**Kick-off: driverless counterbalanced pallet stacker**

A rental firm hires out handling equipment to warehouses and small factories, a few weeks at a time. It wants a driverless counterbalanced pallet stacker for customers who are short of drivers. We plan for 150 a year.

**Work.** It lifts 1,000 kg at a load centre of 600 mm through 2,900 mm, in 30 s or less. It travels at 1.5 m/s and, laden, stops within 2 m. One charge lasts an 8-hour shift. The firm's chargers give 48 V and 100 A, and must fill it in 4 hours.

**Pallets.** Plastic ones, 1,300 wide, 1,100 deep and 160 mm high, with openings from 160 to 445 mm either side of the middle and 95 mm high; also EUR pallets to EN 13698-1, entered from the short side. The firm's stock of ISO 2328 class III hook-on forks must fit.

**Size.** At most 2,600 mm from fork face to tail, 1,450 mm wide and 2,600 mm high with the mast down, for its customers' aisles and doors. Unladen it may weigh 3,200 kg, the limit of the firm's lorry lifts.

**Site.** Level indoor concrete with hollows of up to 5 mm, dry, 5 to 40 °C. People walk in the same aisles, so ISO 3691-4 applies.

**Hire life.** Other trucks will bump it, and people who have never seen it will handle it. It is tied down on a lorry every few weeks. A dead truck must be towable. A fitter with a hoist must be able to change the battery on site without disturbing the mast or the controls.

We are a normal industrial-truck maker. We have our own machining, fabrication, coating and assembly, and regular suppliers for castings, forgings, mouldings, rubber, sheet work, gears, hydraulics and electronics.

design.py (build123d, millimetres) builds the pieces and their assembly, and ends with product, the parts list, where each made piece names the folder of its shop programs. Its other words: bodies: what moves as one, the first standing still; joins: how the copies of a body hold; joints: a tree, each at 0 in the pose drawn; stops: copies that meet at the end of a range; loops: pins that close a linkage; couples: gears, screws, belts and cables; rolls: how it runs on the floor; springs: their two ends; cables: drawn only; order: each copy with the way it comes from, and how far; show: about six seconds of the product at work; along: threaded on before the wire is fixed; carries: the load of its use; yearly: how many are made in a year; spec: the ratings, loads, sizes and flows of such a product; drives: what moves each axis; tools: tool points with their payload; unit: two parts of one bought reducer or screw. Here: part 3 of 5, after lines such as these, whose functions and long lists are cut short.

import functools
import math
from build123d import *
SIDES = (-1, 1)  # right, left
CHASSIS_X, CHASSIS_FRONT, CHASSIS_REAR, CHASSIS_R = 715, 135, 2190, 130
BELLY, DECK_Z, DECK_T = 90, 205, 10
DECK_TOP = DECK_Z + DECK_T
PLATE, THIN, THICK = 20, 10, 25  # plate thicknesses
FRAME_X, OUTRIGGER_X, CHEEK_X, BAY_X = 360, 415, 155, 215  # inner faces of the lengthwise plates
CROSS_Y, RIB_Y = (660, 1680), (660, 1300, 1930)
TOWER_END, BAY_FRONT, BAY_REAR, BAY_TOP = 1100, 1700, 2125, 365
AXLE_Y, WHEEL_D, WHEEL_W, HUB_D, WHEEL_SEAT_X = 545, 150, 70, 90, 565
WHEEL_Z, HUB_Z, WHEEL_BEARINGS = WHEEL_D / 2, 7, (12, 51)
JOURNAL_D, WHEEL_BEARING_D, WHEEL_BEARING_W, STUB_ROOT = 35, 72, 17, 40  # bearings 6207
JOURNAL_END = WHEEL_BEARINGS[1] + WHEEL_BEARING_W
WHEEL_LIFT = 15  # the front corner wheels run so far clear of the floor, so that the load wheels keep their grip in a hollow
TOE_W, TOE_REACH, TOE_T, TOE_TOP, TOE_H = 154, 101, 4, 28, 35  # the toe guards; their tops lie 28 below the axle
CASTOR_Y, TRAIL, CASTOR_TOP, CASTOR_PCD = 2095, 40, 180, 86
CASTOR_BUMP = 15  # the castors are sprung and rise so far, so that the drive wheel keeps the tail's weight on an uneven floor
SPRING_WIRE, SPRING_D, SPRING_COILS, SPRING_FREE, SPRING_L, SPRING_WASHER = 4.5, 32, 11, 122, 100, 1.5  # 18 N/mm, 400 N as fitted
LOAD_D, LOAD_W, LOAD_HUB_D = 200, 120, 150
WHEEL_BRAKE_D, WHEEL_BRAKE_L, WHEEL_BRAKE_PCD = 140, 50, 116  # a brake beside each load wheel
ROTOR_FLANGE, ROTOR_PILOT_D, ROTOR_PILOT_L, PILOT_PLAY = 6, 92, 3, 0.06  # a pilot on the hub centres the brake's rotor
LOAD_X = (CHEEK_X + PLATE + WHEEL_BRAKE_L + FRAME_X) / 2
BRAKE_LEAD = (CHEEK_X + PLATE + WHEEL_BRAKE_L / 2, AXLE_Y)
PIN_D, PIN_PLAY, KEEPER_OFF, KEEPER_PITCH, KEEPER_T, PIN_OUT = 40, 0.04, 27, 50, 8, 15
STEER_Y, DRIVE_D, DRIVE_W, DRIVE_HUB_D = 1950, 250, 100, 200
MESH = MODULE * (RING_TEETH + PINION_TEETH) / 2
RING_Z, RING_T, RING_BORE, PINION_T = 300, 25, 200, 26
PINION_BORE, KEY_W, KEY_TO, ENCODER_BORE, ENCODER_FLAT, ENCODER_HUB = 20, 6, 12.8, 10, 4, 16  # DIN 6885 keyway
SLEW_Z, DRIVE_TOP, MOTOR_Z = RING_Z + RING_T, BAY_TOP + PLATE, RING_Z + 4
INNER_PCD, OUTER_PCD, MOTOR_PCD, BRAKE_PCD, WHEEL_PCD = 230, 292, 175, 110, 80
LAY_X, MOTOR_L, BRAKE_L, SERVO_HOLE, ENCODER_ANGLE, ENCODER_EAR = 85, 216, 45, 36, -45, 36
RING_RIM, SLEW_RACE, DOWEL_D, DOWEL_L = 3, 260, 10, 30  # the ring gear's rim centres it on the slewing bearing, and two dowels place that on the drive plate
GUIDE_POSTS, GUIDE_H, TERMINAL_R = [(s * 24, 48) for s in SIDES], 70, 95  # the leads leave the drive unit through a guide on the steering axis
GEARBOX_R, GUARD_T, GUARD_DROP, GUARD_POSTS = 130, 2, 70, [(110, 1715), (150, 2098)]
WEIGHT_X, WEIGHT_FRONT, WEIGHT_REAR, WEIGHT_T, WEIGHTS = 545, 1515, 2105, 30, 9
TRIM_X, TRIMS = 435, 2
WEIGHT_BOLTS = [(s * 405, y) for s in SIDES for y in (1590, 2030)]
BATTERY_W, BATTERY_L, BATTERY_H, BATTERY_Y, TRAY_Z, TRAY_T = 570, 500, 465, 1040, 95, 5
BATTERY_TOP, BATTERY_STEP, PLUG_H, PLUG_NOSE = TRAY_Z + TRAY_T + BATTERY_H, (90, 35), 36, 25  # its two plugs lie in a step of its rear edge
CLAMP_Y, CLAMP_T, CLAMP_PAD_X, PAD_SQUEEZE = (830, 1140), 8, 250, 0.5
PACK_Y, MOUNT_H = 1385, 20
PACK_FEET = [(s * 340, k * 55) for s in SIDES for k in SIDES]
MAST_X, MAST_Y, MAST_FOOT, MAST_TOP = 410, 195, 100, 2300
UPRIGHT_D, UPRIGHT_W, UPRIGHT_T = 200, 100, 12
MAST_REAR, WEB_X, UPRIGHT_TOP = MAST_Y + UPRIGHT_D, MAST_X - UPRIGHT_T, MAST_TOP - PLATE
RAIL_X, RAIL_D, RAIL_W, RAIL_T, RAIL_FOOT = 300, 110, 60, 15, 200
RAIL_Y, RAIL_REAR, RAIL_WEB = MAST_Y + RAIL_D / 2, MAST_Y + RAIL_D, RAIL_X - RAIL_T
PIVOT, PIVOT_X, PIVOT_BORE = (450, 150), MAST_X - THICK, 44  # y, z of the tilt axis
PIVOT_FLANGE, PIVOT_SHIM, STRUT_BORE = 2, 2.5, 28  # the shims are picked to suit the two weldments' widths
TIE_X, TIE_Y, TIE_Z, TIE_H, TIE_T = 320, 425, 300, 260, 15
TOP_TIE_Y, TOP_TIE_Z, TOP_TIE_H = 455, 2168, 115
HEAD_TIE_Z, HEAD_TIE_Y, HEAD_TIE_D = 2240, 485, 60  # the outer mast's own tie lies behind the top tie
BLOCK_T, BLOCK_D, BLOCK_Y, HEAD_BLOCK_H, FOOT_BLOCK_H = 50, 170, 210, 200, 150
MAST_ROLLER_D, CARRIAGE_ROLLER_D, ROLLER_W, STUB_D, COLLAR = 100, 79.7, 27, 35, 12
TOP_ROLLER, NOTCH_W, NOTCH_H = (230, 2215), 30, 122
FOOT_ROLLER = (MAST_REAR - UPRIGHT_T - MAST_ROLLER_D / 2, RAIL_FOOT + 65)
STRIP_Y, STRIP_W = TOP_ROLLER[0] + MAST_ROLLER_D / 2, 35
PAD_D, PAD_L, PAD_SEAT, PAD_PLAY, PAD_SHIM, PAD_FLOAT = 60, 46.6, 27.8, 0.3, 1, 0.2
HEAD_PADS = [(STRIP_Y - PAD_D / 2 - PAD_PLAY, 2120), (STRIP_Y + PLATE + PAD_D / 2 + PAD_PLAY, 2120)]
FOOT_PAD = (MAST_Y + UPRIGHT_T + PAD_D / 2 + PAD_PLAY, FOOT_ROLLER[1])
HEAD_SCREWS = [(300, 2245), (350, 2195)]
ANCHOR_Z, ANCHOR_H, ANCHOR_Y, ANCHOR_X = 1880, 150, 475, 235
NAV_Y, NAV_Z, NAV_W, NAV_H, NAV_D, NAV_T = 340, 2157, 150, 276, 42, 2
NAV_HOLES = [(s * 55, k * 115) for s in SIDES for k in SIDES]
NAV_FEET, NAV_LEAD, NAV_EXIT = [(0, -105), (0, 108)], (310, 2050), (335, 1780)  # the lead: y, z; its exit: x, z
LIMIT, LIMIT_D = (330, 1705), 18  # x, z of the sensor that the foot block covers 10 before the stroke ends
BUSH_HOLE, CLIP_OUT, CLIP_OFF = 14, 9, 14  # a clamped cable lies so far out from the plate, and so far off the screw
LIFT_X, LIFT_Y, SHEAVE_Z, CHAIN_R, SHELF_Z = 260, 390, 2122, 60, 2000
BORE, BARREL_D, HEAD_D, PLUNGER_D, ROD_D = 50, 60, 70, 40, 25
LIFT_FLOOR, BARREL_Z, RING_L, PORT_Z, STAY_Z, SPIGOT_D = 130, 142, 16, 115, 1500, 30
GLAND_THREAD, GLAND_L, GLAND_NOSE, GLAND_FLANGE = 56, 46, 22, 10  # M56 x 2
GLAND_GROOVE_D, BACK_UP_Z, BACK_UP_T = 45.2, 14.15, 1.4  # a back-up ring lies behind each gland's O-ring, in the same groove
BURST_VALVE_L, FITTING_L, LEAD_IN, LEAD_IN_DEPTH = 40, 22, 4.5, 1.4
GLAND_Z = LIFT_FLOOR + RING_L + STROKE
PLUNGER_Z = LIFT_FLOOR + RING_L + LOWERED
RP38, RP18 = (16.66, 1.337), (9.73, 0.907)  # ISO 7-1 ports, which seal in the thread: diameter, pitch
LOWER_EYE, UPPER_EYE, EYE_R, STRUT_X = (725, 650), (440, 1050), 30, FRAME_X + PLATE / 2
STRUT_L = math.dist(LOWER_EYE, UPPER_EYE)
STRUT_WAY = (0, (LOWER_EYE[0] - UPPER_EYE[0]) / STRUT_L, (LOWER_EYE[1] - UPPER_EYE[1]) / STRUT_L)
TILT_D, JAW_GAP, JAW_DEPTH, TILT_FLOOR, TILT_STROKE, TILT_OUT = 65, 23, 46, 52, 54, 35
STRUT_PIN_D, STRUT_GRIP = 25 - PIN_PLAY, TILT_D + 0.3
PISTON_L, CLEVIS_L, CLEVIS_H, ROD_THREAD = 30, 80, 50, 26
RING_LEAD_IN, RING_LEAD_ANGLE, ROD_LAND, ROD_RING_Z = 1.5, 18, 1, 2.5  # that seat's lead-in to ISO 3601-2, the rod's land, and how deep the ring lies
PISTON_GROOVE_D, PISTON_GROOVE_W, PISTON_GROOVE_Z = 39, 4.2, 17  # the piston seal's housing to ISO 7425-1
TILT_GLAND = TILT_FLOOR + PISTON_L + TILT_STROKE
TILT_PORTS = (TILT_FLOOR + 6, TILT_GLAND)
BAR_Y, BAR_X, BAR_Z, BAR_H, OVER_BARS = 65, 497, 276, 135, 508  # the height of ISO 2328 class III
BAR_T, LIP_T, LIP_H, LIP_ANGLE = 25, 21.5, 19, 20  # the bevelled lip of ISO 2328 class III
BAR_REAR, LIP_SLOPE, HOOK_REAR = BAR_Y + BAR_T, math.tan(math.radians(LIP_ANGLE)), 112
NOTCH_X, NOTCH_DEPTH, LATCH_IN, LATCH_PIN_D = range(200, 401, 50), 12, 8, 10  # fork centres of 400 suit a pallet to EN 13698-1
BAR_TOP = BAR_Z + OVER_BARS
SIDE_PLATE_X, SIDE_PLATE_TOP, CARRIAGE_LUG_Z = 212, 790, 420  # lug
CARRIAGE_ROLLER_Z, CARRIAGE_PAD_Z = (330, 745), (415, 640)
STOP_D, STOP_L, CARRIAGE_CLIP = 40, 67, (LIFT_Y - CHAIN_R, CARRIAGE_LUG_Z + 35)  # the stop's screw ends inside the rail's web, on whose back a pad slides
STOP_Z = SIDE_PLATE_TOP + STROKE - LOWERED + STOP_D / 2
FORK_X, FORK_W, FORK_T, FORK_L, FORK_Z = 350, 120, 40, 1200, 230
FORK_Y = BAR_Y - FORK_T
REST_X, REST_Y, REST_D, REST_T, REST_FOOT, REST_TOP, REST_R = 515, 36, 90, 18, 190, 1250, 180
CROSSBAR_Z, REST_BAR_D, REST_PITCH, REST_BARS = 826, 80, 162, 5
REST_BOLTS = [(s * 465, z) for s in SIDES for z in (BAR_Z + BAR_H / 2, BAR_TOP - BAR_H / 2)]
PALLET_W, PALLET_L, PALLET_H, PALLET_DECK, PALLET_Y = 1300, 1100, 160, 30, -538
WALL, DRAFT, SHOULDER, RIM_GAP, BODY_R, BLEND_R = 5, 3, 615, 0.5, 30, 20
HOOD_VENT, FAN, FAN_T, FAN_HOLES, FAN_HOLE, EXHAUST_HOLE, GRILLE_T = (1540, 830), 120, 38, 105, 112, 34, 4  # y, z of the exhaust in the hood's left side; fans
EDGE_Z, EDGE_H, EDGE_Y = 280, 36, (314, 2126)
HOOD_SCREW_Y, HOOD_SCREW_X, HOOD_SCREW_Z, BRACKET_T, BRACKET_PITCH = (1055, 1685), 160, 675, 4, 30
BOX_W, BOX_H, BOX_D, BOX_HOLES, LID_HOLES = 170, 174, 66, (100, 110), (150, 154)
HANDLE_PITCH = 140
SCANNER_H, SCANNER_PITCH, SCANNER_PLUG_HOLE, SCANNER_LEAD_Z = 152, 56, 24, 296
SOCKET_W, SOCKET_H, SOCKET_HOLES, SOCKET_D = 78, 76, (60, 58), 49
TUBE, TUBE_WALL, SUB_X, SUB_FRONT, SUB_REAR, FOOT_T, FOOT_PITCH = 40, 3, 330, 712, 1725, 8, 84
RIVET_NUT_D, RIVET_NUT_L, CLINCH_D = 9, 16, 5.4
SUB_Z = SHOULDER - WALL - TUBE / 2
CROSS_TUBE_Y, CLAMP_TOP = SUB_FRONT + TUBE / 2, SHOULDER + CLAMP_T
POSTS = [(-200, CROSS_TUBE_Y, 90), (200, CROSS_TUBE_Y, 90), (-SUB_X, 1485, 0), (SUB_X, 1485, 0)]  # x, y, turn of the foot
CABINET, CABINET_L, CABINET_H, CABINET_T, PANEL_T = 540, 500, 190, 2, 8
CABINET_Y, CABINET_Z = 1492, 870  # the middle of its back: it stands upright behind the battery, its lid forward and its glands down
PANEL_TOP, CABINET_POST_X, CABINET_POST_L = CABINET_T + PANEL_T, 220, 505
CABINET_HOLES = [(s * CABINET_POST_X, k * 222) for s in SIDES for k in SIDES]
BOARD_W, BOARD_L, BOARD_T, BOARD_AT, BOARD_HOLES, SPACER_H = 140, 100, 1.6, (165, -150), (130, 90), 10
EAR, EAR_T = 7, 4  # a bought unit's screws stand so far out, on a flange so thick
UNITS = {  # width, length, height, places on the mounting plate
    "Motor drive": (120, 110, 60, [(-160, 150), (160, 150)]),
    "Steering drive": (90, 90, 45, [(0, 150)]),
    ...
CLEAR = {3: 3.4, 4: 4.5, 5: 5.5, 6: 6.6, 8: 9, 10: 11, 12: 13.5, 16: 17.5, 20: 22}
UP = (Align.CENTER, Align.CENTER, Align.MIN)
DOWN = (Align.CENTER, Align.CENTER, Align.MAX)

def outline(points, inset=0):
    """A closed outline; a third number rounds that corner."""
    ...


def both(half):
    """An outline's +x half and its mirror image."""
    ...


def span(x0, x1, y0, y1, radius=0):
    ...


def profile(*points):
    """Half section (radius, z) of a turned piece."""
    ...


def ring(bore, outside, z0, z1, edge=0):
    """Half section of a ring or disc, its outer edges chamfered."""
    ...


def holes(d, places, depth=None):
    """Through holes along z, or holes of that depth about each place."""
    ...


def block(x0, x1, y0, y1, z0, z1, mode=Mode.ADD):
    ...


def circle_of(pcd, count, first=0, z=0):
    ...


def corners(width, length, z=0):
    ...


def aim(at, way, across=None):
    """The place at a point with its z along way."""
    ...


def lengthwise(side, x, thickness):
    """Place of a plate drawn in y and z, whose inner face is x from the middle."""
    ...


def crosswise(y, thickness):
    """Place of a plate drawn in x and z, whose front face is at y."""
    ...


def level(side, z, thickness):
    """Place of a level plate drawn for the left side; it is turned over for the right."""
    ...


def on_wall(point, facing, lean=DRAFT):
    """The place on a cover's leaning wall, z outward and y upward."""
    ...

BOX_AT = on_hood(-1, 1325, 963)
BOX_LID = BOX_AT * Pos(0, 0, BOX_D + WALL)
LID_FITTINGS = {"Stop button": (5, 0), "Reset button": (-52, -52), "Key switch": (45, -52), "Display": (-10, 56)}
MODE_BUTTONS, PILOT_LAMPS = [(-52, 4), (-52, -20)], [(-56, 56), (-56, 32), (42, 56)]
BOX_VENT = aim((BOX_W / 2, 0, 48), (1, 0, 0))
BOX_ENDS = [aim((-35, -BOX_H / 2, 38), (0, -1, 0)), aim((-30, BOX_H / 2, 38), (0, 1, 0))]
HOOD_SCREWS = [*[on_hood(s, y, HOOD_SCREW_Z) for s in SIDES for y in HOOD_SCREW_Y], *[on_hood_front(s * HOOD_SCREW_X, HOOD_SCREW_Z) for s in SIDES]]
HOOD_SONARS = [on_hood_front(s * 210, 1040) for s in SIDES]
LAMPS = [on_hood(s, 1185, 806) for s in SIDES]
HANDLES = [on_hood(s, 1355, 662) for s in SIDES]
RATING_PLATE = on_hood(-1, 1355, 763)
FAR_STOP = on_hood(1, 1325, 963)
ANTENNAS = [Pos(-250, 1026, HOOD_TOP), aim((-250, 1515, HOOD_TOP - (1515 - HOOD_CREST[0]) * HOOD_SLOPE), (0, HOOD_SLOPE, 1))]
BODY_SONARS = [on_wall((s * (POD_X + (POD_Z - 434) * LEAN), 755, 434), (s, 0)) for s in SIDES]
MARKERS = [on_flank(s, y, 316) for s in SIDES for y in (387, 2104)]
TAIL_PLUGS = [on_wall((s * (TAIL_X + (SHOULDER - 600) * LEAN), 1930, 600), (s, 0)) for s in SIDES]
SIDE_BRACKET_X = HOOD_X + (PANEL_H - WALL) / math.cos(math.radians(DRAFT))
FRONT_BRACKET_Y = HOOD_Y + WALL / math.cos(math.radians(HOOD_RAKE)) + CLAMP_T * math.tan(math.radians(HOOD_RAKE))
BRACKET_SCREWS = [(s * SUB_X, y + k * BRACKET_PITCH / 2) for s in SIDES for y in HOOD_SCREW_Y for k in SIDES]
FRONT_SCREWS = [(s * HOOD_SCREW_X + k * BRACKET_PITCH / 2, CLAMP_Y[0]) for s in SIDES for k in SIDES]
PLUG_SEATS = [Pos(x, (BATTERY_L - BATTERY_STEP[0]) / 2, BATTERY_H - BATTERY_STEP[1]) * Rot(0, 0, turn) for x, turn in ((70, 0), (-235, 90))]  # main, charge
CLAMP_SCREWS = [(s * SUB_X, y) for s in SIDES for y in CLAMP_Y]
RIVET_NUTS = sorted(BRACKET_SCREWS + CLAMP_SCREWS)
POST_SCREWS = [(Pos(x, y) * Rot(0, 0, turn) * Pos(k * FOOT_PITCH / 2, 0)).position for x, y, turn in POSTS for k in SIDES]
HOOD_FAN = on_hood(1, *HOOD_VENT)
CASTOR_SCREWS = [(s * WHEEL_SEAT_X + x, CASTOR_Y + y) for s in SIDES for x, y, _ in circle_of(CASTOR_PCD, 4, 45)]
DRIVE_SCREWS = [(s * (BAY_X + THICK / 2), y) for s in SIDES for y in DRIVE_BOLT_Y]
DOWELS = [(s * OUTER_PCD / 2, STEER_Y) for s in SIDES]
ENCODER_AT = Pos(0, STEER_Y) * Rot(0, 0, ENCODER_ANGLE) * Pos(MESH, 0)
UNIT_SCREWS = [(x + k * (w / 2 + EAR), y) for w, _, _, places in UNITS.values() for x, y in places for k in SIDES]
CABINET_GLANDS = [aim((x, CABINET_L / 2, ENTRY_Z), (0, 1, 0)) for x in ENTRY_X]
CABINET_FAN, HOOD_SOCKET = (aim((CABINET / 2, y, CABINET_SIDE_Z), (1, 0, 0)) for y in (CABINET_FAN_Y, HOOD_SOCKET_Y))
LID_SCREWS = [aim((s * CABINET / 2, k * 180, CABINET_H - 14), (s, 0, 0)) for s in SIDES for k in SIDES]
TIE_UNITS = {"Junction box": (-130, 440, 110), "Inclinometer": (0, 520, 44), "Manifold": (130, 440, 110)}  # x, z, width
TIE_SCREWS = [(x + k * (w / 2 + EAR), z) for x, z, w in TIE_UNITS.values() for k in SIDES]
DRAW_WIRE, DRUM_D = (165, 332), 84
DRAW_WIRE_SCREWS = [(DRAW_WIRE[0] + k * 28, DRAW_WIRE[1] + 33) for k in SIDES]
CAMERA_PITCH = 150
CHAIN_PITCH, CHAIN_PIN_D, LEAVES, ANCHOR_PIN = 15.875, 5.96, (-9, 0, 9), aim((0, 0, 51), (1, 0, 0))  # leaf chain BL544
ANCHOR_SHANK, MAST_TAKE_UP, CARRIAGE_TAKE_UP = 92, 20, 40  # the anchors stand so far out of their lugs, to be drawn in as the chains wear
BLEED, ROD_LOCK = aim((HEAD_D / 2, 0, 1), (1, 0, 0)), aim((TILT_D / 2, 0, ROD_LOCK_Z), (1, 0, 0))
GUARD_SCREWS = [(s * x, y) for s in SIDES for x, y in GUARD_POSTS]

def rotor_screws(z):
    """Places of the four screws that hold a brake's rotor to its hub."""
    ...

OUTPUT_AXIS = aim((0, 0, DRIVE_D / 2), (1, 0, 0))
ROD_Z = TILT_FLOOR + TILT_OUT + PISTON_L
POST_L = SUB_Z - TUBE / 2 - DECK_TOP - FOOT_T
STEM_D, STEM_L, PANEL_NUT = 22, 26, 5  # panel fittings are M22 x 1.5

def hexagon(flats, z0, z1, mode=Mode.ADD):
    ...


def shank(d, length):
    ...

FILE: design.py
def make_rivet_nut():
    """As it is set: its thin head lies flush, and its shank has bulged under the tube's wall."""
    r = RIVET_NUT_D / 2
    with BuildPart() as part:
        revolve(profile((3.1, 0), (r, 0), (r, -TUBE_WALL), (r + 1.5, -TUBE_WALL), (r + 1.5, -TUBE_WALL - 2), (r, -TUBE_WALL - 2), (r, -RIVET_NUT_L), (3, -RIVET_NUT_L), (3, -7), (3.1, -7)))
    return part.part


def make_clinch_nut():
    with BuildPart() as part:
        revolve(profile((2, -0.9), (CLINCH_D / 2, -0.9), (CLINCH_D / 2, 0), (3.95, 0), (3.95, 2), (2, 2)))
    return part.part


def collar(bore, outside, z0, z1, edge=0):
    """A washer, a seal or a bearing's ring."""
    with BuildPart() as part:
        revolve(ring(bore, outside, z0, z1, edge))
    return part.part


def circlip(bore, outside, thickness, gap=4):
    with BuildPart() as part:
        revolve(ring(bore, outside, 0, thickness))
        block(0, outside, -gap / 2, gap / 2, 0, thickness, Mode.SUBTRACT)
    return part.part


def o_ring(bore, cord):
    with BuildPart() as part:
        Torus((bore + cord) / 2, cord / 2)
    return part.part


def make_backup_ring():
    """It opens at a scarf of 30 degrees, whose ends overlap in the groove."""
    with BuildPart() as part:
        revolve(ring(GLAND_GROOVE_D, BORE, 0, BACK_UP_T))
        with Locations((BORE / 2, 0, BACK_UP_T / 2)):
            Box(10, 10, 0.2, rotation=(30, 0, 0), mode=Mode.SUBTRACT)
    return part.part


def unit(width, length, height, screw=5):
    """A housed unit with a flange for two screws."""
    x = width / 2
    with BuildPart() as part:
        extrude(span(-x, x, -length / 2, length / 2, 4), height)
        chamfer(part.faces().sort_by(Axis.Z)[-1].edges(), 1.5)
        extrude(span(-x - 2 * EAR, x + 2 * EAR, -min(length / 2, 20) + 2, min(length / 2, 20) - 2, 3), EAR_T)
        holes(CLEAR[screw], [(k * (x + EAR), 0) for k in SIDES])
    return part.part


def panel_fitting(width, height, proud, radius=None, hollow=0, stem=(STEM_D, STEM_L)):
    """Its head lies on the wall and its stem goes through it; round, unless a corner radius is given."""
    with BuildPart() as part:
        if radius:
            extrude(span(-width / 2, width / 2, -height / 2, height / 2, radius), proud)
        else:
            Cylinder(width / 2, proud, align=UP)
        fillet(part.faces().sort_by(Axis.Z)[-1].edges(), min(proud / 2, 3))
        Cylinder(stem[0] / 2, stem[1], align=DOWN)
        if hollow:
            holes(hollow, [(0, 0, proud)], proud)
    return part.part


def make_reset_button():
    """A twin button: reset and start."""
    with BuildPart() as part:
        add(panel_fitting(26, 40, 9, 11))
        block(-15, 15, -1, 1, 5, 10, Mode.SUBTRACT)
    return part.part


def make_rating_plate():
    with BuildPart() as part:
        extrude(span(-75, 75, -23, 23, 3), 1)
    return part.part


def make_stop_button():
    with BuildPart() as part:
        revolve(profile((0, -STEM_L), (STEM_D / 2, -STEM_L), (STEM_D / 2, 0), (15, 0), (15, 8), (9, 8), (9, 14), (20, 14), (20, 25, 7), (0, 26)))
    return part.part


def make_hood_screw():
    with BuildPart() as part:
        revolve(profile(*shank(8, 16), (4, 0), (18, 0), (18, 12, 5), (0, 12)))
    return part.part


def make_handle():
    with BuildPart() as part:
        extrude(span(-89, 89, -23, 23, 5), 22)
        block(-55, 55, -24, 15, 4, 16, Mode.SUBTRACT)
        block(-55, 55, -24, -2, 4, 23, Mode.SUBTRACT)
        for s in SIDES:  # seams between its grip and its two feet
            block(s * 60, s * 62, -24, 24, 20, 23, Mode.SUBTRACT)
        for x in range(-40, 41, 20):  # ribs
            block(x - 3, x + 3, 1, 20, 22, 24)
        holes(6, [(k * HANDLE_PITCH / 2, 0) for k in SIDES], 28)
    return part.part


def make_hazard_strip():
    with BuildPart() as part:
        extrude(Plane.YZ * outline(both([(EDGE_H / 2, 0), (EDGE_H / 2, 6, 4)])), (EDGE_Y[1] - EDGE_Y[0]) / 2, both=True)
    return part.part


def grommet(hole, bore):
    r = hole / 2
    with BuildPart() as part:
        revolve(profile((bore / 2, -WALL - 2), (r + 1.5, -WALL - 2), (r + 1.5, -WALL), (r, -WALL), (r, 0), (r + 4, 0), (r + 4, 3), (bore / 2, 3)))
    return part.part


def make_cable_bush():
    r = BUSH_HOLE / 2 + 0.1
    with BuildPart() as part:
        revolve(profile((3.1, 0.5 - UPRIGHT_T), (r - 1, 0.5 - UPRIGHT_T), (r, 2 - UPRIGHT_T), (r, 0), (r + 3, 0), (r + 3, 3), (3.1, 3)))
    return part.part


def make_cable_clamp():
    """Its origin is on its screw; the cable runs along y."""
    with BuildPart() as part:
        extrude(span(-CLIP_OFF - 8, 7, -8, 8, 2), 2 * CLIP_OUT)
        holes(CLEAR[6], [(0, 0)])
        holes(8, [aim((-CLIP_OFF, 0, CLIP_OUT), (0, 1, 0))])
    return part.part


def make_wire_end():
    with BuildPart() as part:
        revolve(profile(*shank(6, 9), (3, 0), (4, 0), (4, CLIP_OUT + 4), (0, CLIP_OUT + 4)))
        hexagon(10, 0, 4)
    return part.part


def make_bleed_valve():
    d = RP18[0]
    with BuildPart() as part:
        revolve(profile(*shank(d, 7), (d / 2, 0), (3.5, 0), (3.5, 14, 1.5), (0, 14)))
        hexagon(11, 0, 6)
    return part.part


def make_cable_gland():
    with BuildPart() as part:
        revolve(profile((0, -10), (16, -10), (16, 0), (17, 0), (17, 22), (14.5, 28), (0, 28)))
        hexagon(36, 0, 6)
        holes(26, [(0, 0)])
    return part.part


def hose_fitting(thread, length, flats, reach=FITTING_L, body=8):
    with BuildPart() as part:
        revolve(profile(*shank(thread, length), (thread / 2, 0), (flats / 2 - 1, 0), (flats / 2 - 1, reach), (0, reach)))
        hexagon(flats, 0, body)
        holes(thread / 2, [(0, 0)])
    return part.part


def make_burst_valve():
    """Screwed into the cylinder's port, with the hose fitting in its other end. Its poppet is left out"""
    with BuildPart() as part:
        add(hose_fitting(RP38[0], 12, 22, BURST_VALVE_L, BURST_VALVE_L))
        holes(RP38[0], [(0, 0, BURST_VALVE_L)], 28)
    return part.part


def make_scanner():
    """Drawn standing on its base, with its M12 plug below. The beam lies 128 above the base, and is blind toward +y."""
    with BuildPart() as part:
        extrude(span(-48, 48, -48, 48, 14), 104)
        revolve(profile((0, 104), (38, 104), (45, 144), (47, 144), (47, SCANNER_H - 3), (44, SCANNER_H), (0, SCANNER_H)))
        extrude(span(-26, 26, 30, 48, 6), SCANNER_H - 4)
        revolve(profile((0, -55), (5, -55), (8, -45), (8, 0), (0, 0)))
        holes(6, [(k * SCANNER_PITCH / 2, 0) for k in SIDES], 28)
    return part.part


def make_charge_socket():
    """Its flange is screwed to the wall; its two leads leave its back toward +x."""
    with BuildPart() as part:
        extrude(span(-SOCKET_W / 2, SOCKET_W / 2, -SOCKET_H / 2, SOCKET_H / 2, 6), 4)
        extrude(span(-24, 24, -33, 33, 6), 12)  # flap
        Cylinder(SOCKET_D / 2, 42, align=DOWN)
        holes(CLEAR[5], corners(*SOCKET_HOLES))
    return part.part


def make_fan():
    with BuildPart() as part:
        extrude(span(-FAN / 2, FAN / 2, -FAN / 2, FAN / 2, 6), FAN_T)
        holes(FAN - 6, [(0, 0)])
        revolve(ring(0, 44, 4, FAN_T))
        for d in (64, 88):
            revolve(ring(d, d + 4, FAN_T - 3, FAN_T))
        with Locations((0, 0, FAN_T)):
            for turn in (45, 135):
                Box(FAN, 5, 3, rotation=(0, 0, turn), align=DOWN)
        holes(4, corners(FAN_HOLES, FAN_HOLES), 24)
    return part.part


def make_fan_grille():
    with BuildPart() as part:
        extrude(span(-FAN / 2, FAN / 2, -FAN / 2, FAN / 2, 6), GRILLE_T)
        with BuildSketch() as slots:
            with GridLocations(0, 10, 1, 11):
                Rectangle(FAN, 7)
            Circle(FAN_HOLE / 2, mode=Mode.INTERSECT)
        extrude(slots.sketch, GRILLE_T, mode=Mode.SUBTRACT)
        holes(CLEAR[4], corners(FAN_HOLES, FAN_HOLES))
    return part.part


def make_hood_socket():
    with BuildPart() as part:
        revolve(profile((0, -10), (16, -10), (16, 0), (20, 0), (20, 4), (15, 4), (15, 18), (0, 18)))
    return part.part


def make_hood_plug():
    with BuildPart() as part:
        revolve(profile((15, 6), (20, 6), (20, 26), (16, 28), (16, 50), (13, 56), (0, 56), (0, 18), (15, 18)))
    return part.part


def make_buffer():
    with BuildPart() as part:
        extrude(span(-28, 28, -12, 12, 9), 83)
        Cylinder(4, DECK_T, align=DOWN)
    return part.part


def plug_nose():
    """One corner is cut off, so that it goes in one way only."""
    return outline([(-26, -30, 3), (26, -30, 3), (26, 18), (14, 30), (-26, 30, 3)])


def make_battery():
    x, y, (step, drop) = BATTERY_W / 2, BATTERY_L / 2, BATTERY_STEP
    with BuildPart() as part:
        extrude(span(-x, x, -y, y, 8), BATTERY_H)
        block(-x, x, y - step, y, BATTERY_H - drop, BATTERY_H, Mode.SUBTRACT)
        for place in PLUG_SEATS:
            extrude(place * plug_nose(), -PLUG_NOSE - 1, mode=Mode.SUBTRACT)
        with Locations(*[aim((s * 180, 0, BATTERY_H + 18), (0, 1, 0)) for s in SIDES]):  # lifting eyes
            Torus(20, 6)
    return part.part


def make_battery_plug():
    """It pulls off upward by its handle; its two leads leave toward +y."""
    with BuildPart() as part:
        extrude(span(-32, 32, -38, 38, 5), PLUG_H)
        extrude(Plane.XZ * span(-30, 30, PLUG_H - 8, PLUG_H + 30, 6), 6, both=True)
        block(-22, 22, -7, 7, PLUG_H, PLUG_H + 22, Mode.SUBTRACT)
        extrude(plug_nose(), -PLUG_NOSE)
    return part.part


def make_clamp_pad():
    with BuildPart() as part:
        Cylinder(20, SHOULDER - BATTERY_TOP + PAD_SQUEEZE, align=UP)
        Cylinder(4, CLAMP_T, align=DOWN)
    return part.part


def make_pack_mount():
    with BuildPart() as part:
        Cylinder(15, MOUNT_H, align=UP)
        Cylinder(4, DECK_T, align=DOWN)
        holes(8, [(0, 0, MOUNT_H)], 22)
    return part.part


def make_valve_block():
    """With the gear pump inside, on the pack's base."""
    with BuildPart() as part:
        extrude(span(-360, 360, -72, 72, 8), 6)
        block(-50, 50, -70, 70, 6, 170)
        with Locations(*[(-24, y, 170) for y in (-51, -17, 17, 51)]):  # lift, lower, tilt forward, tilt back
            Cylinder(16, 55, align=UP)
        with Locations(*[(28, y, 170) for y in (-45, 0, 45)]):
            Cylinder(10, 20, align=UP)
        holes(CLEAR[8], PACK_FEET, 20)
    return part.part


def make_pump_motor():
    with BuildPart() as part:
        revolve(profile((0, 0), (66, 0), (66, 14), (75, 14), (75, 215), (62, 240), (0, 240)))
        block(-24, 24, 70, 100, 130, 190)  # terminal box
    return part.part


def make_oil_tank():
    with BuildPart() as part:
        extrude(span(-320, -50, -75, 75, 15), 300)
        extrude(Plane.XY.offset(3) * span(-317, -53, -72, 72, 12), 294, mode=Mode.SUBTRACT)
        with Locations((-285, 50, 300)):  # filler
            Cylinder(20, 16, align=UP)
    return part.part


def spacer(d, flats, length, male, female):
    with BuildPart() as part:
        hexagon(flats, 0, length)
        Cylinder(d / 2, male, align=DOWN)
        holes(d, [(0, 0, length)], 2 * female)
    return part.part


def make_navigation_sensor():
    depth = NAV_D - NAV_T
    with BuildPart() as part:
        extrude(span(-66, 66, -128, 128, 6), depth)
        holes(CLEAR[6], NAV_FEET)
        holes(11, [(*p, depth) for p in NAV_FEET], 2 * (depth - 10))
        holes(4, [(*p, depth) for p in NAV_HOLES], 20)
    return part.part


def make_draw_wire():
    """The wire leaves its drum upward, on the +x side."""
    r = DRUM_D / 2
    with BuildPart() as part:
        extrude(span(-r, r, -20, r, 4), EAR_T)
        with Locations(aim((0, 0, r + 2), (0, 1, 0))):
            Cylinder(r, 40)
        with Locations((r - 4, -2, r)):
            Cylinder(5, r + 6, align=UP)
        holes(CLEAR[6], [(x - DRAW_WIRE[0], y - DRAW_WIRE[1]) for x, y in DRAW_WIRE_SCREWS])
    return part.part


def make_limit_sensor():
    with BuildPart() as part:
        revolve(ring(0, LIMIT_D, 0.5 - UPRIGHT_T, 24))
        hexagon(24, 0, 4)
    return part.part


def make_chain_anchor():
    with BuildPart() as part:
        revolve(profile(*shank(16, ANCHOR_SHANK), (8, 20), (0, 20)))
        extrude(Plane.YZ * outline(both([(11, 20), (11, 62, 10)])), 15, both=True)
        for x in LEAVES:
            block(x - 2.2, x + 2.2, -12, 12, 38, 63, Mode.SUBTRACT)
        holes(CHAIN_PIN_D, [ANCHOR_PIN])
    return part.part


def make_anchor_pin():
    """Riveted over at both ends."""
    r = CHAIN_PIN_D / 2
    with BuildPart() as part:
        revolve(profile((0, -17), (r + 1.5, -17), (r + 1.5, -15), (r, -15), (r, 15), (r + 1.5, 15), (r + 1.5, 17), (0, 17)))
    return part.part

def make_chain_end():
    """The leaf chain's last link, which lies in the anchor's slots; its origin is on the anchor's pin, which runs along z."""
    with BuildPart() as part:
        for z in LEAVES:
            with BuildSketch(Plane.XY.offset(z)):
                with Locations((0, CHAIN_PITCH / 2)):
                    SlotCenterToCenter(CHAIN_PITCH, 15, rotation=90)
            extrude(amount=2.1, both=True)
        with Locations((0, CHAIN_PITCH)):
            Cylinder(CHAIN_PIN_D / 2, 25)
        holes(CHAIN_PIN_D, [(0, 0)])
    return part.part


def make_fork():
    """Its hooks seat on the bars' bevelled lips, as ISO 2328 has them."""
    tip, under, lip, flare = FORK_Y - FORK_L, FORK_Z - FORK_T, BAR_Y + LIP_T + 0.2, LIP_H * LIP_SLOPE
    blade = [(tip, FORK_Z), (tip, FORK_Z - 10), (tip + FORK_L / 2, under), (BAR_Y, under, 50)]
    lower_hook = [(BAR_Y, BAR_Z - 22), (HOOK_REAR, BAR_Z - 22, 8), (HOOK_REAR, BAR_Z - 1 + LIP_H), (lip + flare, BAR_Z - 1 + LIP_H), (lip, BAR_Z - 1), (BAR_Y, BAR_Z - 1)]
    upper_hook = [(BAR_Y, BAR_TOP), (lip, BAR_TOP), (lip + flare, BAR_TOP - LIP_H), (HOOK_REAR, BAR_TOP - LIP_H), (HOOK_REAR, BAR_TOP + 21, 8), (FORK_Y + 28, BAR_TOP + 21, 6), (FORK_Y + 22, BAR_TOP - 12)]
    with BuildPart() as part:
        extrude(Plane.YZ * outline([*blade, *lower_hook, *upper_hook, (FORK_Y, BAR_TOP - 16, 5), (FORK_Y, FORK_Z, 12)]), FORK_W / 2, both=True)
        extrude(outline(both([(FORK_W / 2 - 22, tip, 15), (FORK_W / 2, tip + 80), (FORK_W / 2, 200)])), 1000, mode=Mode.INTERSECT)
        holes(16, [(0, BAR_Y + PLATE / 2, BAR_TOP + 11)], 22)
    return part.part


def make_fork_latch():
    """Its flat lever reaches out from under the crossbar. Swung aside, it lifts itself and the pin by 10."""
    tip, r = -21 - LATCH_IN, LATCH_PIN_D / 2
    with BuildPart() as part:
        revolve(profile((0, tip), (r - 1, tip), (r, tip + 1), (r, -19), (8, -19), (8, 0), (10, 0), (10, 3), (0, 3)))
        extrude(Plane.XY.offset(3) * span(-8, 8, FORK_Y + 1 - BAR_Y - PLATE / 2, 8, 7), 5)
    return part.part


def make_pallet():
    """Nine blocks on three runners; its origin is in the middle of the deck's underside."""
    x, y, foot, boards = PALLET_W / 2, PALLET_L / 2, PALLET_DECK - PALLET_H, 35
    with BuildPart() as part:
        extrude(Plane.XY.offset(foot) * span(-x, x, -y, y, 65), PALLET_H)
        for s in SIDES:
            block(s * 160, s * 445, -y, y, foot + boards, 0, Mode.SUBTRACT)  # fork entries
            block(-x, x, s * 92, s * 362, foot, 0, Mode.SUBTRACT)  # side entries
            with Locations(*[(s * (186 + k * 47), way * y, 15) for k in range(6) for way in SIDES]):
                Box(36, 40, 9, mode=Mode.SUBTRACT)
        with BuildSketch():
            with GridLocations(125, 510, 9, 2):
                SlotOverall(320, 22, rotation=90)
            with GridLocations(62.5, 55, 17, 3):
                Circle(7)
        extrude(amount=PALLET_DECK, mode=Mode.SUBTRACT)
    return part.part


# ======================================================================== where each copy stands


def paired(place):
    return [place(s) for s in SIDES]


def shifted(places, *distances):
    """Each place, moved along its own z by each distance."""
    return [place * Pos(0, 0, z) for place in places for z in distances]


def standing(points, z, way=1):
    return [aim((p[0], p[1], z), (0, 0, way)) for p in map(tuple, points)]


def outward(x, *points, way=1):
    """On both sides, x from the middle, at each (y, z); way -1 points inward."""
    return [aim((s * x, *p), (s * way, 0, 0)) for s in SIDES for p in points]


STEER = Pos(0, STEER_Y)
SERVO = Pos(0, STEER_Y - MESH, DRIVE_TOP)
ENCODER = ENCODER_AT * Pos(0, 0, DRIVE_TOP)
ENCODER_PINION = Pos(ENCODER.position.X, ENCODER.position.Y, RING_Z + 1) * Rot(0, 0, 15)
MOTOR, BRAKE = STEER * Pos(0, 0, MOTOR_Z), STEER * Pos(0, 0, MOTOR_Z + MOTOR_L)
CORNER_WHEELS = outward(WHEEL_SEAT_X, (AXLE_Y, WHEEL_Z + WHEEL_LIFT)) + outward(WHEEL_SEAT_X, (CASTOR_Y + TRAIL, WHEEL_Z))
KINGPINS = paired(lambda s: Pos(s * WHEEL_SEAT_X, CASTOR_Y, CASTOR_TOP))
LOAD_WHEELS = outward(LOAD_X, (AXLE_Y, LOAD_D / 2))
AXLE_ENDS = paired(lambda s: aim((s * CHEEK_X, AXLE_Y, LOAD_D / 2), (-s, 0, 0), (0, 0, 1)))
WHEEL_BRAKES = paired(lambda s: aim((s * (CHEEK_X + PLATE), AXLE_Y, LOAD_D / 2), (s, 0, 0), (0, 0, 1)))
PIVOT_ENDS = paired(lambda s: aim((s * (OUTRIGGER_X + PLATE), *PIVOT), (s, 0, 0), (0, -1, 0)))
KEEPERS = [end * Pos(KEEPER_OFF, 0) for end in AXLE_ENDS + PIVOT_ENDS]
PACK = Pos(0, PACK_Y, DECK_TOP + MOUNT_H)
HEAD_X, FOOT_X, CARRIAGE_X = WEB_X - BLOCK_T, RAIL_X + BLOCK_T, SIDE_PLATE_X + THICK
MAST_STUBS = outward(HEAD_X, TOP_ROLLER, way=-1) + outward(FOOT_X, FOOT_ROLLER)
CARRIAGE_STUBS = outward(CARRIAGE_X, *[(RAIL_Y, z) for z in CARRIAGE_ROLLER_Z])
SHEAVES = outward(RAIL_WEB, (LIFT_Y, SHEAVE_Z), way=-1)
PADS = outward(HEAD_X, *HEAD_PADS, way=-1) + outward(FOOT_X, FOOT_PAD) + outward(CARRIAGE_X, *[(RAIL_Y, z) for z in CARRIAGE_PAD_Z])
LIFTS = paired(lambda s: aim((s * LIFT_X, LIFT_Y, 0), (0, 0, 1), (-s, 0, 0)))
BARRELS = paired(lambda s: aim((s * STRUT_X, *UPPER_EYE), STRUT_WAY, (-s, 0, 0)))
HEADS = paired(lambda s: Pos(s * LIFT_X, LIFT_Y, GLAND_Z) * Rot(0, 0, 90))
CLEVISES = [place * Rot(180, 0, 0) for place in shifted(BARRELS, STRUT_L)]
GLANDS = shifted(LIFTS, GLAND_Z) + shifted(BARRELS, TILT_GLAND)
STRUT_PINS = outward(STRUT_X + TILT_D / 2, UPPER_EYE, way=-1) + outward(STRUT_X + TILT_D / 2, LOWER_EYE, way=-1)
ANCHOR_SEATS = paired(lambda s: Pos(s * LIFT_X, LIFT_Y + CHAIN_R, ANCHOR_Z + THICK)) + paired(lambda s: Pos(s * LIFT_X, LIFT_Y - CHAIN_R, CARRIAGE_LUG_Z + THICK))
ANCHORS = shifted(ANCHOR_SEATS[:2], MAST_TAKE_UP) + shifted(ANCHOR_SEATS[2:], CARRIAGE_TAKE_UP)
CLIPS = [aim((-ANCHOR_X, LIFT_Y + CHAIN_R + CLIP_OFF, ANCHOR_Z + THICK / 2), (1, 0, 0)), aim((-SIDE_PLATE_X, *CARRIAGE_CLIP), (1, 0, 0))]
NAV = on_wall((-MAST_X, NAV_Y, NAV_Z), (-1, 0), 0)
CAB = aim((0, CABINET_Y, CABINET_Z), (0, -1, 0), (-1, 0, 0))
FANS = [CAB * CABINET_FAN, HOOD_FAN * Pos(0, 0, -WALL) * Rot(180, 0, 0)]
GUIDE = BRAKE * Pos(0, 0, BRAKE_L + GUIDE_H)
BATTERY = Pos(0, BATTERY_Y, TRAY_Z + TRAY_T)
MAIN_PLUG, CHARGE_PLUG = (BATTERY * seat for seat in PLUG_SEATS)
BOARD_POSTS = [CAB * Pos(BOARD_AT[0] + x, BOARD_AT[1] + y, PANEL_TOP) for x, y, _ in corners(*BOARD_HOLES)]
WEIGHT_TOP = DECK_TOP + (WEIGHTS + TRIMS) * WEIGHT_T
IN_BOX = {name: [BOX_LID * Pos(*at)] for name, at in LID_FITTINGS.items()} | {"Service socket": [BOX_AT * BOX_ENDS[0]], "Sounder": [BOX_AT * BOX_ENDS[1]]}
MODE_PLACES, PILOT_PLACES = ([BOX_LID * Pos(*at) for at in those] for those in (MODE_BUTTONS, PILOT_LAMPS))
IN_HOOD = {"Hood sonar": HOOD_SONARS, "Status lamp": LAMPS, "Left stop button": [FAR_STOP], "Antenna": ANTENNAS}
IN_BODY = {"Side sonar": BODY_SONARS, "Marker lamp": MARKERS, "Blanking plug": TAIL_PLUGS}
nuts_of = lambda fittings: [place * Pos(0, 0, -WALL) * Rot(180, 0, 0) for places in fittings.values() for place in places]

AT = {
    # chassis
    "Deck": [Pos(0, 0, DECK_Z)],
    "Main frame": paired(lambda s: lengthwise(s, FRAME_X, PLATE)),
    "Outrigger wall": paired(lambda s: lengthwise(s, OUTRIGGER_X, PLATE)),
    "Wheel cheek": paired(lambda s: lengthwise(s, CHEEK_X, PLATE)),
    "Wheel bracket": paired(lambda s: lengthwise(s, WHEEL_SEAT_X - PLATE, PLATE)),
    "Left side rail": [aim((CHASSIS_X, CHASSIS_FRONT, 0), (-1, 0, 0), (0, -1, 0))],
    "Right side rail": [aim((-CHASSIS_X, CHASSIS_FRONT, 0), (1, 0, 0), (0, -1, 0))],
    "Rear plate": [crosswise(CHASSIS_REAR - THIN, THIN)],
    "Cross member": [crosswise(y, PLATE) for y in CROSS_Y],
    "Rib": [crosswise(y, THIN) * level(s, 0, THIN) for s in SIDES for y in RIB_Y],
    "Bay wall": paired(lambda s: lengthwise(s, BAY_X, THICK)),
    "Bay end": [crosswise(BAY_REAR - TRAY_T, TRAY_T)],
    "Steering stop": [STEER * Pos(0, 0, DRIVE_D + 15)],
    "Battery tray": [Pos(0, BATTERY_Y, TRAY_Z)],
    "Weld nut": standing(WEIGHT_BOLTS, DECK_Z, -1),
    "Counterweight": [Pos(0, 0, DECK_TOP + k * WEIGHT_T) for k in range(WEIGHTS)],
    "Trim weight": [Pos(0, 0, DECK_TOP + (WEIGHTS + k) * WEIGHT_T) for k in range(TRIMS)],
    "Weight washer": standing(WEIGHT_BOLTS, WEIGHT_TOP),
    "Weight bolt": standing(WEIGHT_BOLTS, WEIGHT_TOP + 3),
    # wheels
    "Wheel stub": CORNER_WHEELS,
    "Wheel bearing inner": shifted(CORNER_WHEELS, *WHEEL_BEARINGS),
    "Wheel bearing outer": shifted(CORNER_WHEELS, *WHEEL_BEARINGS),
    "Bearing spacer": shifted(CORNER_WHEELS, WHEEL_BEARINGS[0] + WHEEL_BEARING_W),
    "Wheel circlip": shifted(CORNER_WHEELS, JOURNAL_END + 0.05),
    "Corner hub": CORNER_WHEELS,
    "Corner tyre": shifted(CORNER_WHEELS, HUB_Z + WHEEL_W / 2),
    "Hub cap": shifted(CORNER_WHEELS, HUB_Z + WHEEL_W),
    "Toe guard": [wheel * Rot(0, 0, turn) * Pos(0, 0, -PLATE - TOE_T) for wheel, turn in zip(CORNER_WHEELS, (180, 0, 180, 0))],
    "Castor housing": shifted(KINGPINS, CASTOR_BUMP),
    "Kingpin bush": shifted(KINGPINS, CASTOR_BUMP),
    "Castor screw": standing(CASTOR_SCREWS, CASTOR_TOP + CASTOR_BUMP, -1),
    "Castor crown": KINGPINS,
    "Castor spring": KINGPINS,
    "Thrust washer": shifted(KINGPINS, SPRING_L),
    "Droop screw": KINGPINS,
    "Castor leg": paired(lambda s: Pos(0, CASTOR_Y) * lengthwise(s, WHEEL_SEAT_X - PLATE, PLATE)),
    "Load hub": LOAD_WHEELS,
    "Load tyre": LOAD_WHEELS,
    "Load bearing inner": shifted(LOAD_WHEELS, -LOAD_W / 2, LOAD_W / 2 - 18),
    "Load bearing outer": shifted(LOAD_WHEELS, -LOAD_W / 2, LOAD_W / 2 - 18),
    "Axle spacer": [wheel * Rot(turn, 0, 0) * Pos(0, 0, LOAD_W / 2) for wheel in LOAD_WHEELS for turn in (180, 0)],
    "Wheel brake": WHEEL_BRAKES,
    "Wheel brake rotor": WHEEL_BRAKES,
    "Rotor screw": [wheel * place for wheel in LOAD_WHEELS for place in rotor_screws(-LOAD_W / 2 - ROTOR_FLANGE)],
    "Wheel brake screw": [brake * Pos(p) * Rot(180, 0, 0) for brake in WHEEL_BRAKES for p in circle_of(WHEEL_BRAKE_PCD, 3, 0, -PLATE)],
    "Deck bush": standing([(s * BRAKE_LEAD[0], BRAKE_LEAD[1]) for s in SIDES], DECK_TOP),
    "Load axle": [end * Pos(0, 0, PIN_OUT) * Rot(180, 0, 0) for end in AXLE_ENDS],
    "Pivot pin": [end * Pos(0, 0, PIN_OUT) * Rot(180, 0, 0) for end in PIVOT_ENDS],
    "Keeper": KEEPERS,
    "Keeper screw": [keeper * Pos(0, k * KEEPER_PITCH / 2, KEEPER_T) for keeper in KEEPERS for k in SIDES],
    # drive unit
    "Drive plate": [Pos(0, 0, BAY_TOP)],
    "Slewing dowel": standing(DOWELS, BAY_TOP - DOWEL_L / 2),
    "Drive screw": standing(DRIVE_SCREWS, DRIVE_TOP),
    "Guard spacer": standing(GUARD_SCREWS, BAY_TOP, -1),
    "Gear guard": paired(lambda s: level(s, BAY_TOP - GUARD_DROP - GUARD_T, GUARD_T)),
    "Guard screw": standing(GUARD_SCREWS, BAY_TOP - GUARD_DROP - GUARD_T, -1),
    "Slewing outer": [STEER * Pos(0, 0, SLEW_Z)],
    "Slewing inner": [STEER * Pos(0, 0, SLEW_Z)],
    "Slewing screw": [STEER * Pos(p) for p in circle_of(OUTER_PCD, 8, 22.5, DRIVE_TOP)],
    "Ring gear": [STEER * Pos(0, 0, RING_Z)],
    "Ring screw": [STEER * Pos(p) for p in circle_of(INNER_PCD, 8, 0, SLEW_Z + 24)],
    "Gearbox": [STEER],
    "Input pinion": [STEER],
    "Lay shaft": [STEER * Pos(LAY_X, 0)],
    "Output shaft": [STEER * OUTPUT_AXIS],
    "Output bearing": shifted([STEER * OUTPUT_AXIS], 52, 113),
    "Output seal": shifted([STEER * OUTPUT_AXIS], 42),
    "Drive hub": [STEER * OUTPUT_AXIS],
    "Drive tyre": [STEER * OUTPUT_AXIS],
    "Wheel screw": [STEER * OUTPUT_AXIS * Pos(p) * Rot(180, 0, 0) for p in circle_of(WHEEL_PCD, 5, 0, 5)],
    "Traction motor": [MOTOR],
    "Traction stator": [MOTOR],
    "Traction rotor": [MOTOR],
    "Motor screw": [MOTOR * Pos(p) for p in circle_of(MOTOR_PCD, 4, 45, 12)],
    "Brake": [BRAKE],
    "Brake disc": [BRAKE],
    "Brake screw": [BRAKE * Pos(p) for p in circle_of(BRAKE_PCD, 3, 90, BRAKE_L)],
    "Motor encoder": shifted([BRAKE], BRAKE_L),
    "Motor encoder screw": [BRAKE * Pos(0, k * ENCODER_EAR, BRAKE_L + 4) for k in SIDES],
    "Guide spacer": [BRAKE * Pos(*p, BRAKE_L) for p in GUIDE_POSTS],
    "Cable guide": [GUIDE],
    "Guide screw": [GUIDE * Pos(*p, WALL) for p in GUIDE_POSTS],
    "Guide grommet": shifted([GUIDE], WALL),
    "Steering motor": [SERVO],
    "Steering shaft": [SERVO],
    "Servo screw": [SERVO * Pos(p) for p in corners(2 * SERVO_HOLE, 2 * SERVO_HOLE, 10)],
    "Steering pinion": standing([SERVO.position], RING_Z + 1),
    "Pinion washer": standing([SERVO.position], RING_Z + 1, -1),
    "Pinion screw": standing([SERVO.position], RING_Z - 1, -1),
    "Steering encoder": [ENCODER],
    "Encoder shaft": shifted([ENCODER_PINION], DRIVE_TOP - RING_Z - 1),
    "Encoder screw": [ENCODER * Pos(0, k * ENCODER_EAR, 4) for k in SIDES],
    "Encoder pinion": [ENCODER_PINION],
    "Set screw": [ENCODER_PINION * aim((ENCODER_FLAT + 12, 0, PINION_T + ENCODER_HUB / 2), (1, 0, 0))],
    # battery, power pack, subframe, cabinet
    "Battery": [BATTERY],
    "Main plug": [MAIN_PLUG],
    "Charge plug": [CHARGE_PLUG],
    "Battery clamp": [Pos(0, y, SHOULDER) for y in CLAMP_Y],
    "Clamp pad": standing([(s * CLAMP_PAD_X, y) for y in CLAMP_Y for s in SIDES], SHOULDER, -1),
    "Clamp screw": standing(CLAMP_SCREWS, CLAMP_TOP),
    "Pack mount": [PACK * Pos(*p, -MOUNT_H) for p in PACK_FEET],
    "Pack screw": [PACK * Pos(*p, 6) for p in PACK_FEET],
    "Valve block": [PACK],
    "Pump motor": [PACK * aim((50, 0, 90), (1, 0, 0))],
    "Oil tank": shifted([PACK], 6),
    "Top tube": paired(lambda s: Pos(s * SUB_X, (SUB_FRONT + SUB_REAR) / 2, SUB_Z) * Rot(0, 0, 90)),
    "Cross tube": [Pos(0, y, SUB_Z) for y in (CROSS_TUBE_Y, CABINET_Y + TUBE / 2)],
    "Cabinet post": paired(lambda s: aim((s * CABINET_POST_X, CABINET_Y + TUBE / 2, SUB_Z + TUBE / 2 + CABINET_POST_L / 2), (0, -1, 0), (0, 0, 1))),
    "Post": [Pos(x, y, DECK_TOP + FOOT_T + POST_L / 2) * Rot(0, 90, 0) for x, y, _ in POSTS],
    "Post foot": [Pos(x, y, DECK_TOP) * Rot(0, 0, turn) for x, y, turn in POSTS],
    "Post screw": standing(POST_SCREWS, DECK_TOP + FOOT_T),
    "Rivet nut": standing(RIVET_NUTS, SUB_Z + TUBE / 2),
    "Post rivet nut": [CAB * Pos(*p) for p in reversed(CABINET_HOLES)],
    "Cabinet": [CAB],
    "Clinch nut": [CAB * place * Pos(0, 0, -CABINET_T) * Rot(180, 0, 0) for place in LID_SCREWS],
    "Mounting plate": shifted([CAB], CABINET_T),
    "Cabinet screw": [CAB * Pos(*p, CABINET_T + PANEL_T) for p in CABINET_HOLES],
    "Cable gland": [CAB * place for place in CABINET_GLANDS],
    "Gland nut": [CAB * place * Pos(0, 0, -CABINET_T) * Rot(180, 0, 0) for place in (*CABINET_GLANDS, HOOD_SOCKET)],
    "Hood socket": [CAB * HOOD_SOCKET],
    "Hood plug": [CAB * HOOD_SOCKET],
    "Fan": FANS,
    "Fan screw": [FANS[0] * Pos(p) * Rot(180, 0, 0) for p in corners(FAN_HOLES, FAN_HOLES, -CABINET_T)],
    "Fan grille": [HOOD_FAN],
    "Grille screw": [HOOD_FAN * Pos(p) for p in corners(FAN_HOLES, FAN_HOLES, GRILLE_T)],
    **{name: [CAB * Pos(x, y, PANEL_TOP) for x, y in sizes[3]] for name, sizes in UNITS.items()},
    "Unit screw": [CAB * Pos(x, y, PANEL_TOP + EAR_T) for x, y in UNIT_SCREWS],
    "Board spacer": BOARD_POSTS,
    "IO board": [CAB * Pos(*BOARD_AT, PANEL_TOP + SPACER_H)],
    "Board screw": shifted(BOARD_POSTS, SPACER_H + BOARD_T),
    "Cabinet lid": [CAB * Pos(0, 0, CABINET_H + CABINET_T) * Rot(180, 0, 0)],
    "Lid screw": shifted([CAB * place for place in LID_SCREWS], CABINET_T + 0.2),
    # outer mast
    "Left upright": [Pos(MAST_X, MAST_Y + UPRIGHT_D / 2) * Rot(0, 0, 90)],
    "Right upright": [Pos(-MAST_X, MAST_Y + UPRIGHT_D / 2) * Rot(0, 0, -90)],
    "Foot plate": [Pos(0, 0, MAST_FOOT - PLATE)],
    "Pivot lug": paired(lambda s: lengthwise(s, PIVOT_X, THICK)),
    "Pivot bush": outward(PIVOT_X, PIVOT),
    "Pivot shim": outward(PIVOT_X - PIVOT_FLANGE - PIVOT_SHIM, PIVOT),
    "Tilt lug": paired(lambda s: lengthwise(s, FRAME_X, PLATE)),
    "Strut bush": outward(FRAME_X, UPPER_EYE) + outward(FRAME_X, LOWER_EYE),
    "Tie ear": paired(lambda s: lengthwise(s, TIE_X, PLATE)),
    "Mast tie": [crosswise(TIE_Y, TIE_T)],
    "Head tie": [Pos(0, 0, HEAD_TIE_Z)],
    "Anchor arm": paired(lambda s: lengthwise(s, MAST_X - UPRIGHT_W, TIE_T)),
    "Anchor back": paired(lambda s: crosswise(ANCHOR_Y, TIE_T) * level(s, 0, TIE_T)),
    "Anchor lug": paired(lambda s: level(s, ANCHOR_Z, THICK)),
    "Head block": paired(lambda s: lengthwise(s, HEAD_X, BLOCK_T)),
    "Mast cap": paired(lambda s: level(s, UPRIGHT_TOP, PLATE)),
    "Head screw": outward(MAST_X, *HEAD_SCREWS),
    "Roller stub": MAST_STUBS + CARRIAGE_STUBS + SHEAVES,
    "Roller circlip": shifted(MAST_STUBS + CARRIAGE_STUBS + SHEAVES, COLLAR + ROLLER_W + 0.05),
    "Mast roller inner": shifted(MAST_STUBS, COLLAR),
    "Mast roller": shifted(MAST_STUBS, COLLAR),
    "Pad shim": PADS,
    "Slide pad": shifted(PADS, PAD_SHIM),
    "Pad sleeve": shifted(PADS, PAD_SHIM),
    "Pad screw": shifted(PADS, PAD_SHIM + PAD_SEAT + PAD_FLOAT),
    "Navigation sensor": [NAV],
    "Sensor screw": [NAV * Pos(*p, 10) for p in NAV_FEET],
    "Sensor cover": [NAV * Pos(0, 0, NAV_D) * Rot(0, 180, 0)],
    "Cover screw": [NAV * Pos(*p, NAV_D) for p in NAV_HOLES],
    **{name: [aim((x, TIE_Y + TIE_T, z), (0, 1, 0))] for name, (x, z, _) in TIE_UNITS.items()},
    "Tie screw": [aim((x, TIE_Y + TIE_T + EAR_T, z), (0, 1, 0)) for x, z in TIE_SCREWS],
    "Draw wire": standing([DRAW_WIRE], MAST_FOOT),
    "Draw wire screw": standing(DRAW_WIRE_SCREWS, MAST_FOOT + EAR_T),
    "Limit sensor": [aim((LIMIT[0], MAST_REAR, LIMIT[1]), (0, 1, 0))],
    "Cable bush": [aim((-WEB_X, *NAV_LEAD), (1, 0, 0)), aim((-NAV_EXIT[0], MAST_REAR, NAV_EXIT[1]), (0, 1, 0))],
    "Cable clamp": CLIPS,
    "Cable clamp screw": shifted(CLIPS, 2 * CLIP_OUT),
    "Wire end": [aim((SIDE_PLATE_X, *CARRIAGE_CLIP), (-1, 0, 0))],
    # lift cylinders and inner mast
    "Lift barrel": LIFTS,
    "Barrel foot": LIFTS,
    "Barrel head": HEADS,
    "Bleed valve": [head * BLEED for head in HEADS],
    "Barrel stay": paired(lambda s: level(s, STAY_Z, PLATE)),
    "Stay screw": paired(lambda s: aim((s * 330, MAST_REAR + 24, STAY_Z + PLATE / 2), (0, 1, 0))),
    "Foot washer": paired(lambda s: aim((s * LIFT_X, LIFT_Y, MAST_FOOT - PLATE), (0, 0, -1))),
    "Foot screw": paired(lambda s: aim((s * LIFT_X, LIFT_Y, MAST_FOOT - PLATE - KEEPER_T), (0, 0, -1))),
    "Burst valve": [lift * aim((BARREL_D / 2, 0, PORT_Z), (1, 0, 0)) for lift in LIFTS],
    "Lift fitting": [lift * aim((BARREL_D / 2 + BURST_VALVE_L, 0, PORT_Z), (1, 0, 0)) for lift in LIFTS],
    "Lift gland": GLANDS[:2],
    "Gland ring": shifted(GLANDS, 12.1),
    "Backup ring": shifted(GLANDS, BACK_UP_Z),
    "Plunger seal": shifted(GLANDS[:2], 35.5),
    "Plunger wiper": shifted(GLANDS[:2], GLAND_L + GLAND_FLANGE - 5),
    "Plunger": shifted(LIFTS, PLUNGER_Z),
    "Stop ring": shifted(LIFTS, PLUNGER_Z - RING_L),
    "Stop ring screw": [place * Rot(180, 0, 0) for place in shifted(LIFTS, PLUNGER_Z - RING_L)],
    "Plunger screw": shifted(LIFTS, SHELF_Z + THICK),
    "Inner rail": paired(lambda s: Pos(s * RAIL_X, RAIL_Y) * Rot(0, 0, s * 90)),
    "Guide strip": paired(lambda s: Pos(s * (RAIL_X + STRIP_W / 2), STRIP_Y + PLATE / 2, RAIL_FOOT + FOOT_BLOCK_H)),
    "Foot block": paired(lambda s: lengthwise(s, RAIL_X, BLOCK_T)),
    "Bottom tie": [Pos(0, 0, RAIL_FOOT - TIE_T)],
    "Top tie": [crosswise(TOP_TIE_Y, PLATE)],
    "Head cheek": paired(lambda s: lengthwise(s, RAIL_WEB, RAIL_T)),
    "Shelf": paired(lambda s: level(s, SHELF_Z, THICK)),
    "Chain wheel": SHEAVES,
    "Chain bearing inner": shifted(SHEAVES, COLLAR),
    "Chain bearing outer": shifted(SHEAVES, COLLAR),
    "Chain circlip": shifted(SHEAVES, COLLAR - 2.55),
    "Carriage stop": outward(RAIL_WEB, (RAIL_Y, STOP_Z), way=-1),
    "Stop screw": outward(RAIL_WEB - STOP_L, (RAIL_Y, STOP_Z), way=-1),
    "Chain anchor": ANCHORS,
    "Anchor pin": [anchor * ANCHOR_PIN for anchor in ANCHORS],
    "Chain end": [anchor * ANCHOR_PIN for anchor in ANCHORS],
    "Anchor nut": [seat * place for seat in ANCHOR_SEATS for place in (Location(), Pos(0, 0, -THICK) * Rot(180, 0, 0))],
    "Anchor lock nut": [seat * Pos(0, 0, -THICK - 14.8) * Rot(180, 0, 0) for seat in ANCHOR_SEATS],
    # tilt cylinders
    "Tilt barrel": BARRELS,
    "Tilt gland": GLANDS[2:],
    "Rod seal": shifted(GLANDS[2:], 35.5),
    "Rod wiper": shifted(GLANDS[2:], GLAND_L + GLAND_FLANGE - 5),
    "Tilt fitting": [barrel * aim((TILT_D / 2, 0, z), (1, 0, 0)) for barrel in BARRELS for z in TILT_PORTS],
    "Piston": shifted(BARRELS, ROD_Z - PISTON_L),
    "Piston ring": shifted(BARRELS, ROD_Z - PISTON_L + PISTON_GROOVE_Z),
    "Tilt rod": shifted(BARRELS, ROD_Z),
    "Rod ring": shifted(BARRELS, ROD_Z - ROD_RING_Z),
    "Clevis": CLEVISES,
    "Rod lock screw": shifted([clevis * ROD_LOCK for clevis in CLEVISES], -4.5),
    "Strut pin": STRUT_PINS,
    "Strut circlip": shifted(STRUT_PINS, STRUT_GRIP + 0.05),
    # carriage
    "Upper bar": [crosswise(BAR_Y, BAR_T)],
    "Lower bar": [crosswise(BAR_Y, BAR_T)],
    "Side plate": paired(lambda s: lengthwise(s, SIDE_PLATE_X, THICK)),
    "Chain lug": paired(lambda s: level(s, CARRIAGE_LUG_Z, THICK)),
    "Carriage roller inner": shifted(CARRIAGE_STUBS, COLLAR),
    "Carriage roller": shifted(CARRIAGE_STUBS, COLLAR),
    "Camera": standing([(0, BAR_Y + PLATE / 2)], BAR_Z, -1),
    "Camera screw": standing([(k * CAMERA_PITCH / 2, BAR_Y + PLATE / 2) for k in SIDES], BAR_Z - EAR_T, -1),
    "Fork": paired(lambda s: Pos(s * FORK_X, 0)),
    "Fork latch": paired(lambda s: Pos(s * FORK_X, BAR_Y + PLATE / 2, BAR_TOP + 21)),
    "Hoop": [crosswise(REST_Y, REST_D)],
    "Crossbar": [Pos(0, 0, CROSSBAR_Z) * crosswise(REST_Y, REST_D)],
    "Backrest bar": [Pos((k - REST_BARS // 2) * REST_PITCH, REST_Y + REST_D / 2, CROSSBAR_Z + REST_T) for k in range(REST_BARS)],
    "Backrest lug": [Pos(x, 0, z) * crosswise(BAR_REAR, TIE_T) * level(x, 0, TIE_T) for x, z in REST_BOLTS],
    "Backrest screw": [aim((x, BAR_Y, z), (0, -1, 0)) for x, z in REST_BOLTS],
    "Pallet": [Pos(0, PALLET_Y, FORK_Z)],
    # covers and what they carry
    "Lower body": [Location()],
    "Hood": [Location()],
    "Side bracket": [Pos(s * SIDE_BRACKET_X, y, SHOULDER) * Rot(0, 0, 90 - s * 90) for s in SIDES for y in HOOD_SCREW_Y],
    "Front bracket": paired(lambda s: Pos(s * HOOD_SCREW_X, FRONT_BRACKET_Y, CLAMP_TOP) * Rot(0, 0, -90)),
    "Bracket screw": standing(BRACKET_SCREWS, SHOULDER + BRACKET_T),

    "Front bracket screw": standing(FRONT_SCREWS, CLAMP_TOP + BRACKET_T),
    "Bracket nut": [place * Pos(0, 0, -WALL - BRACKET_T) * Rot(180, 0, 0) for place in HOOD_SCREWS],
    "Hood screw": HOOD_SCREWS,
    "Handle": HANDLES,
    "Handle screw": [place * Pos(k * HANDLE_PITCH / 2, 0, -WALL) * Rot(180, 0, 0) for place in HANDLES for k in SIDES],
    "Control box": [BOX_AT],
    "Box screw": [BOX_AT * Pos(p) for p in corners(*BOX_HOLES, WALL)],
    "Box nut": [BOX_AT * Pos(p) * Rot(180, 0, 0) for p in corners(*BOX_HOLES, -WALL)],
    "Box insert": [BOX_AT * Pos(p) for p in corners(*LID_HOLES, BOX_D)],
    "Rating plate": [RATING_PLATE],
    "Mode button": MODE_PLACES,
    "Box vent": [BOX_AT * BOX_VENT],
    "Small nut": nuts_of({"Mode button": MODE_PLACES, "Box vent": [BOX_AT * BOX_VENT]}),
    "Pilot lamp": PILOT_PLACES,
    "Pilot nut": nuts_of({"Pilot lamp": PILOT_PLACES}),
    "Control lid": shifted([BOX_AT], BOX_D),
    "Control lid screw": [BOX_LID * Pos(p) for p in corners(*LID_HOLES)],
    **IN_BOX,
    **IN_HOOD,
    **IN_BODY,
    "Box fitting nut": nuts_of(IN_BOX),
    "Hood fitting nut": nuts_of(IN_HOOD),
    "Body fitting nut": nuts_of(IN_BODY),
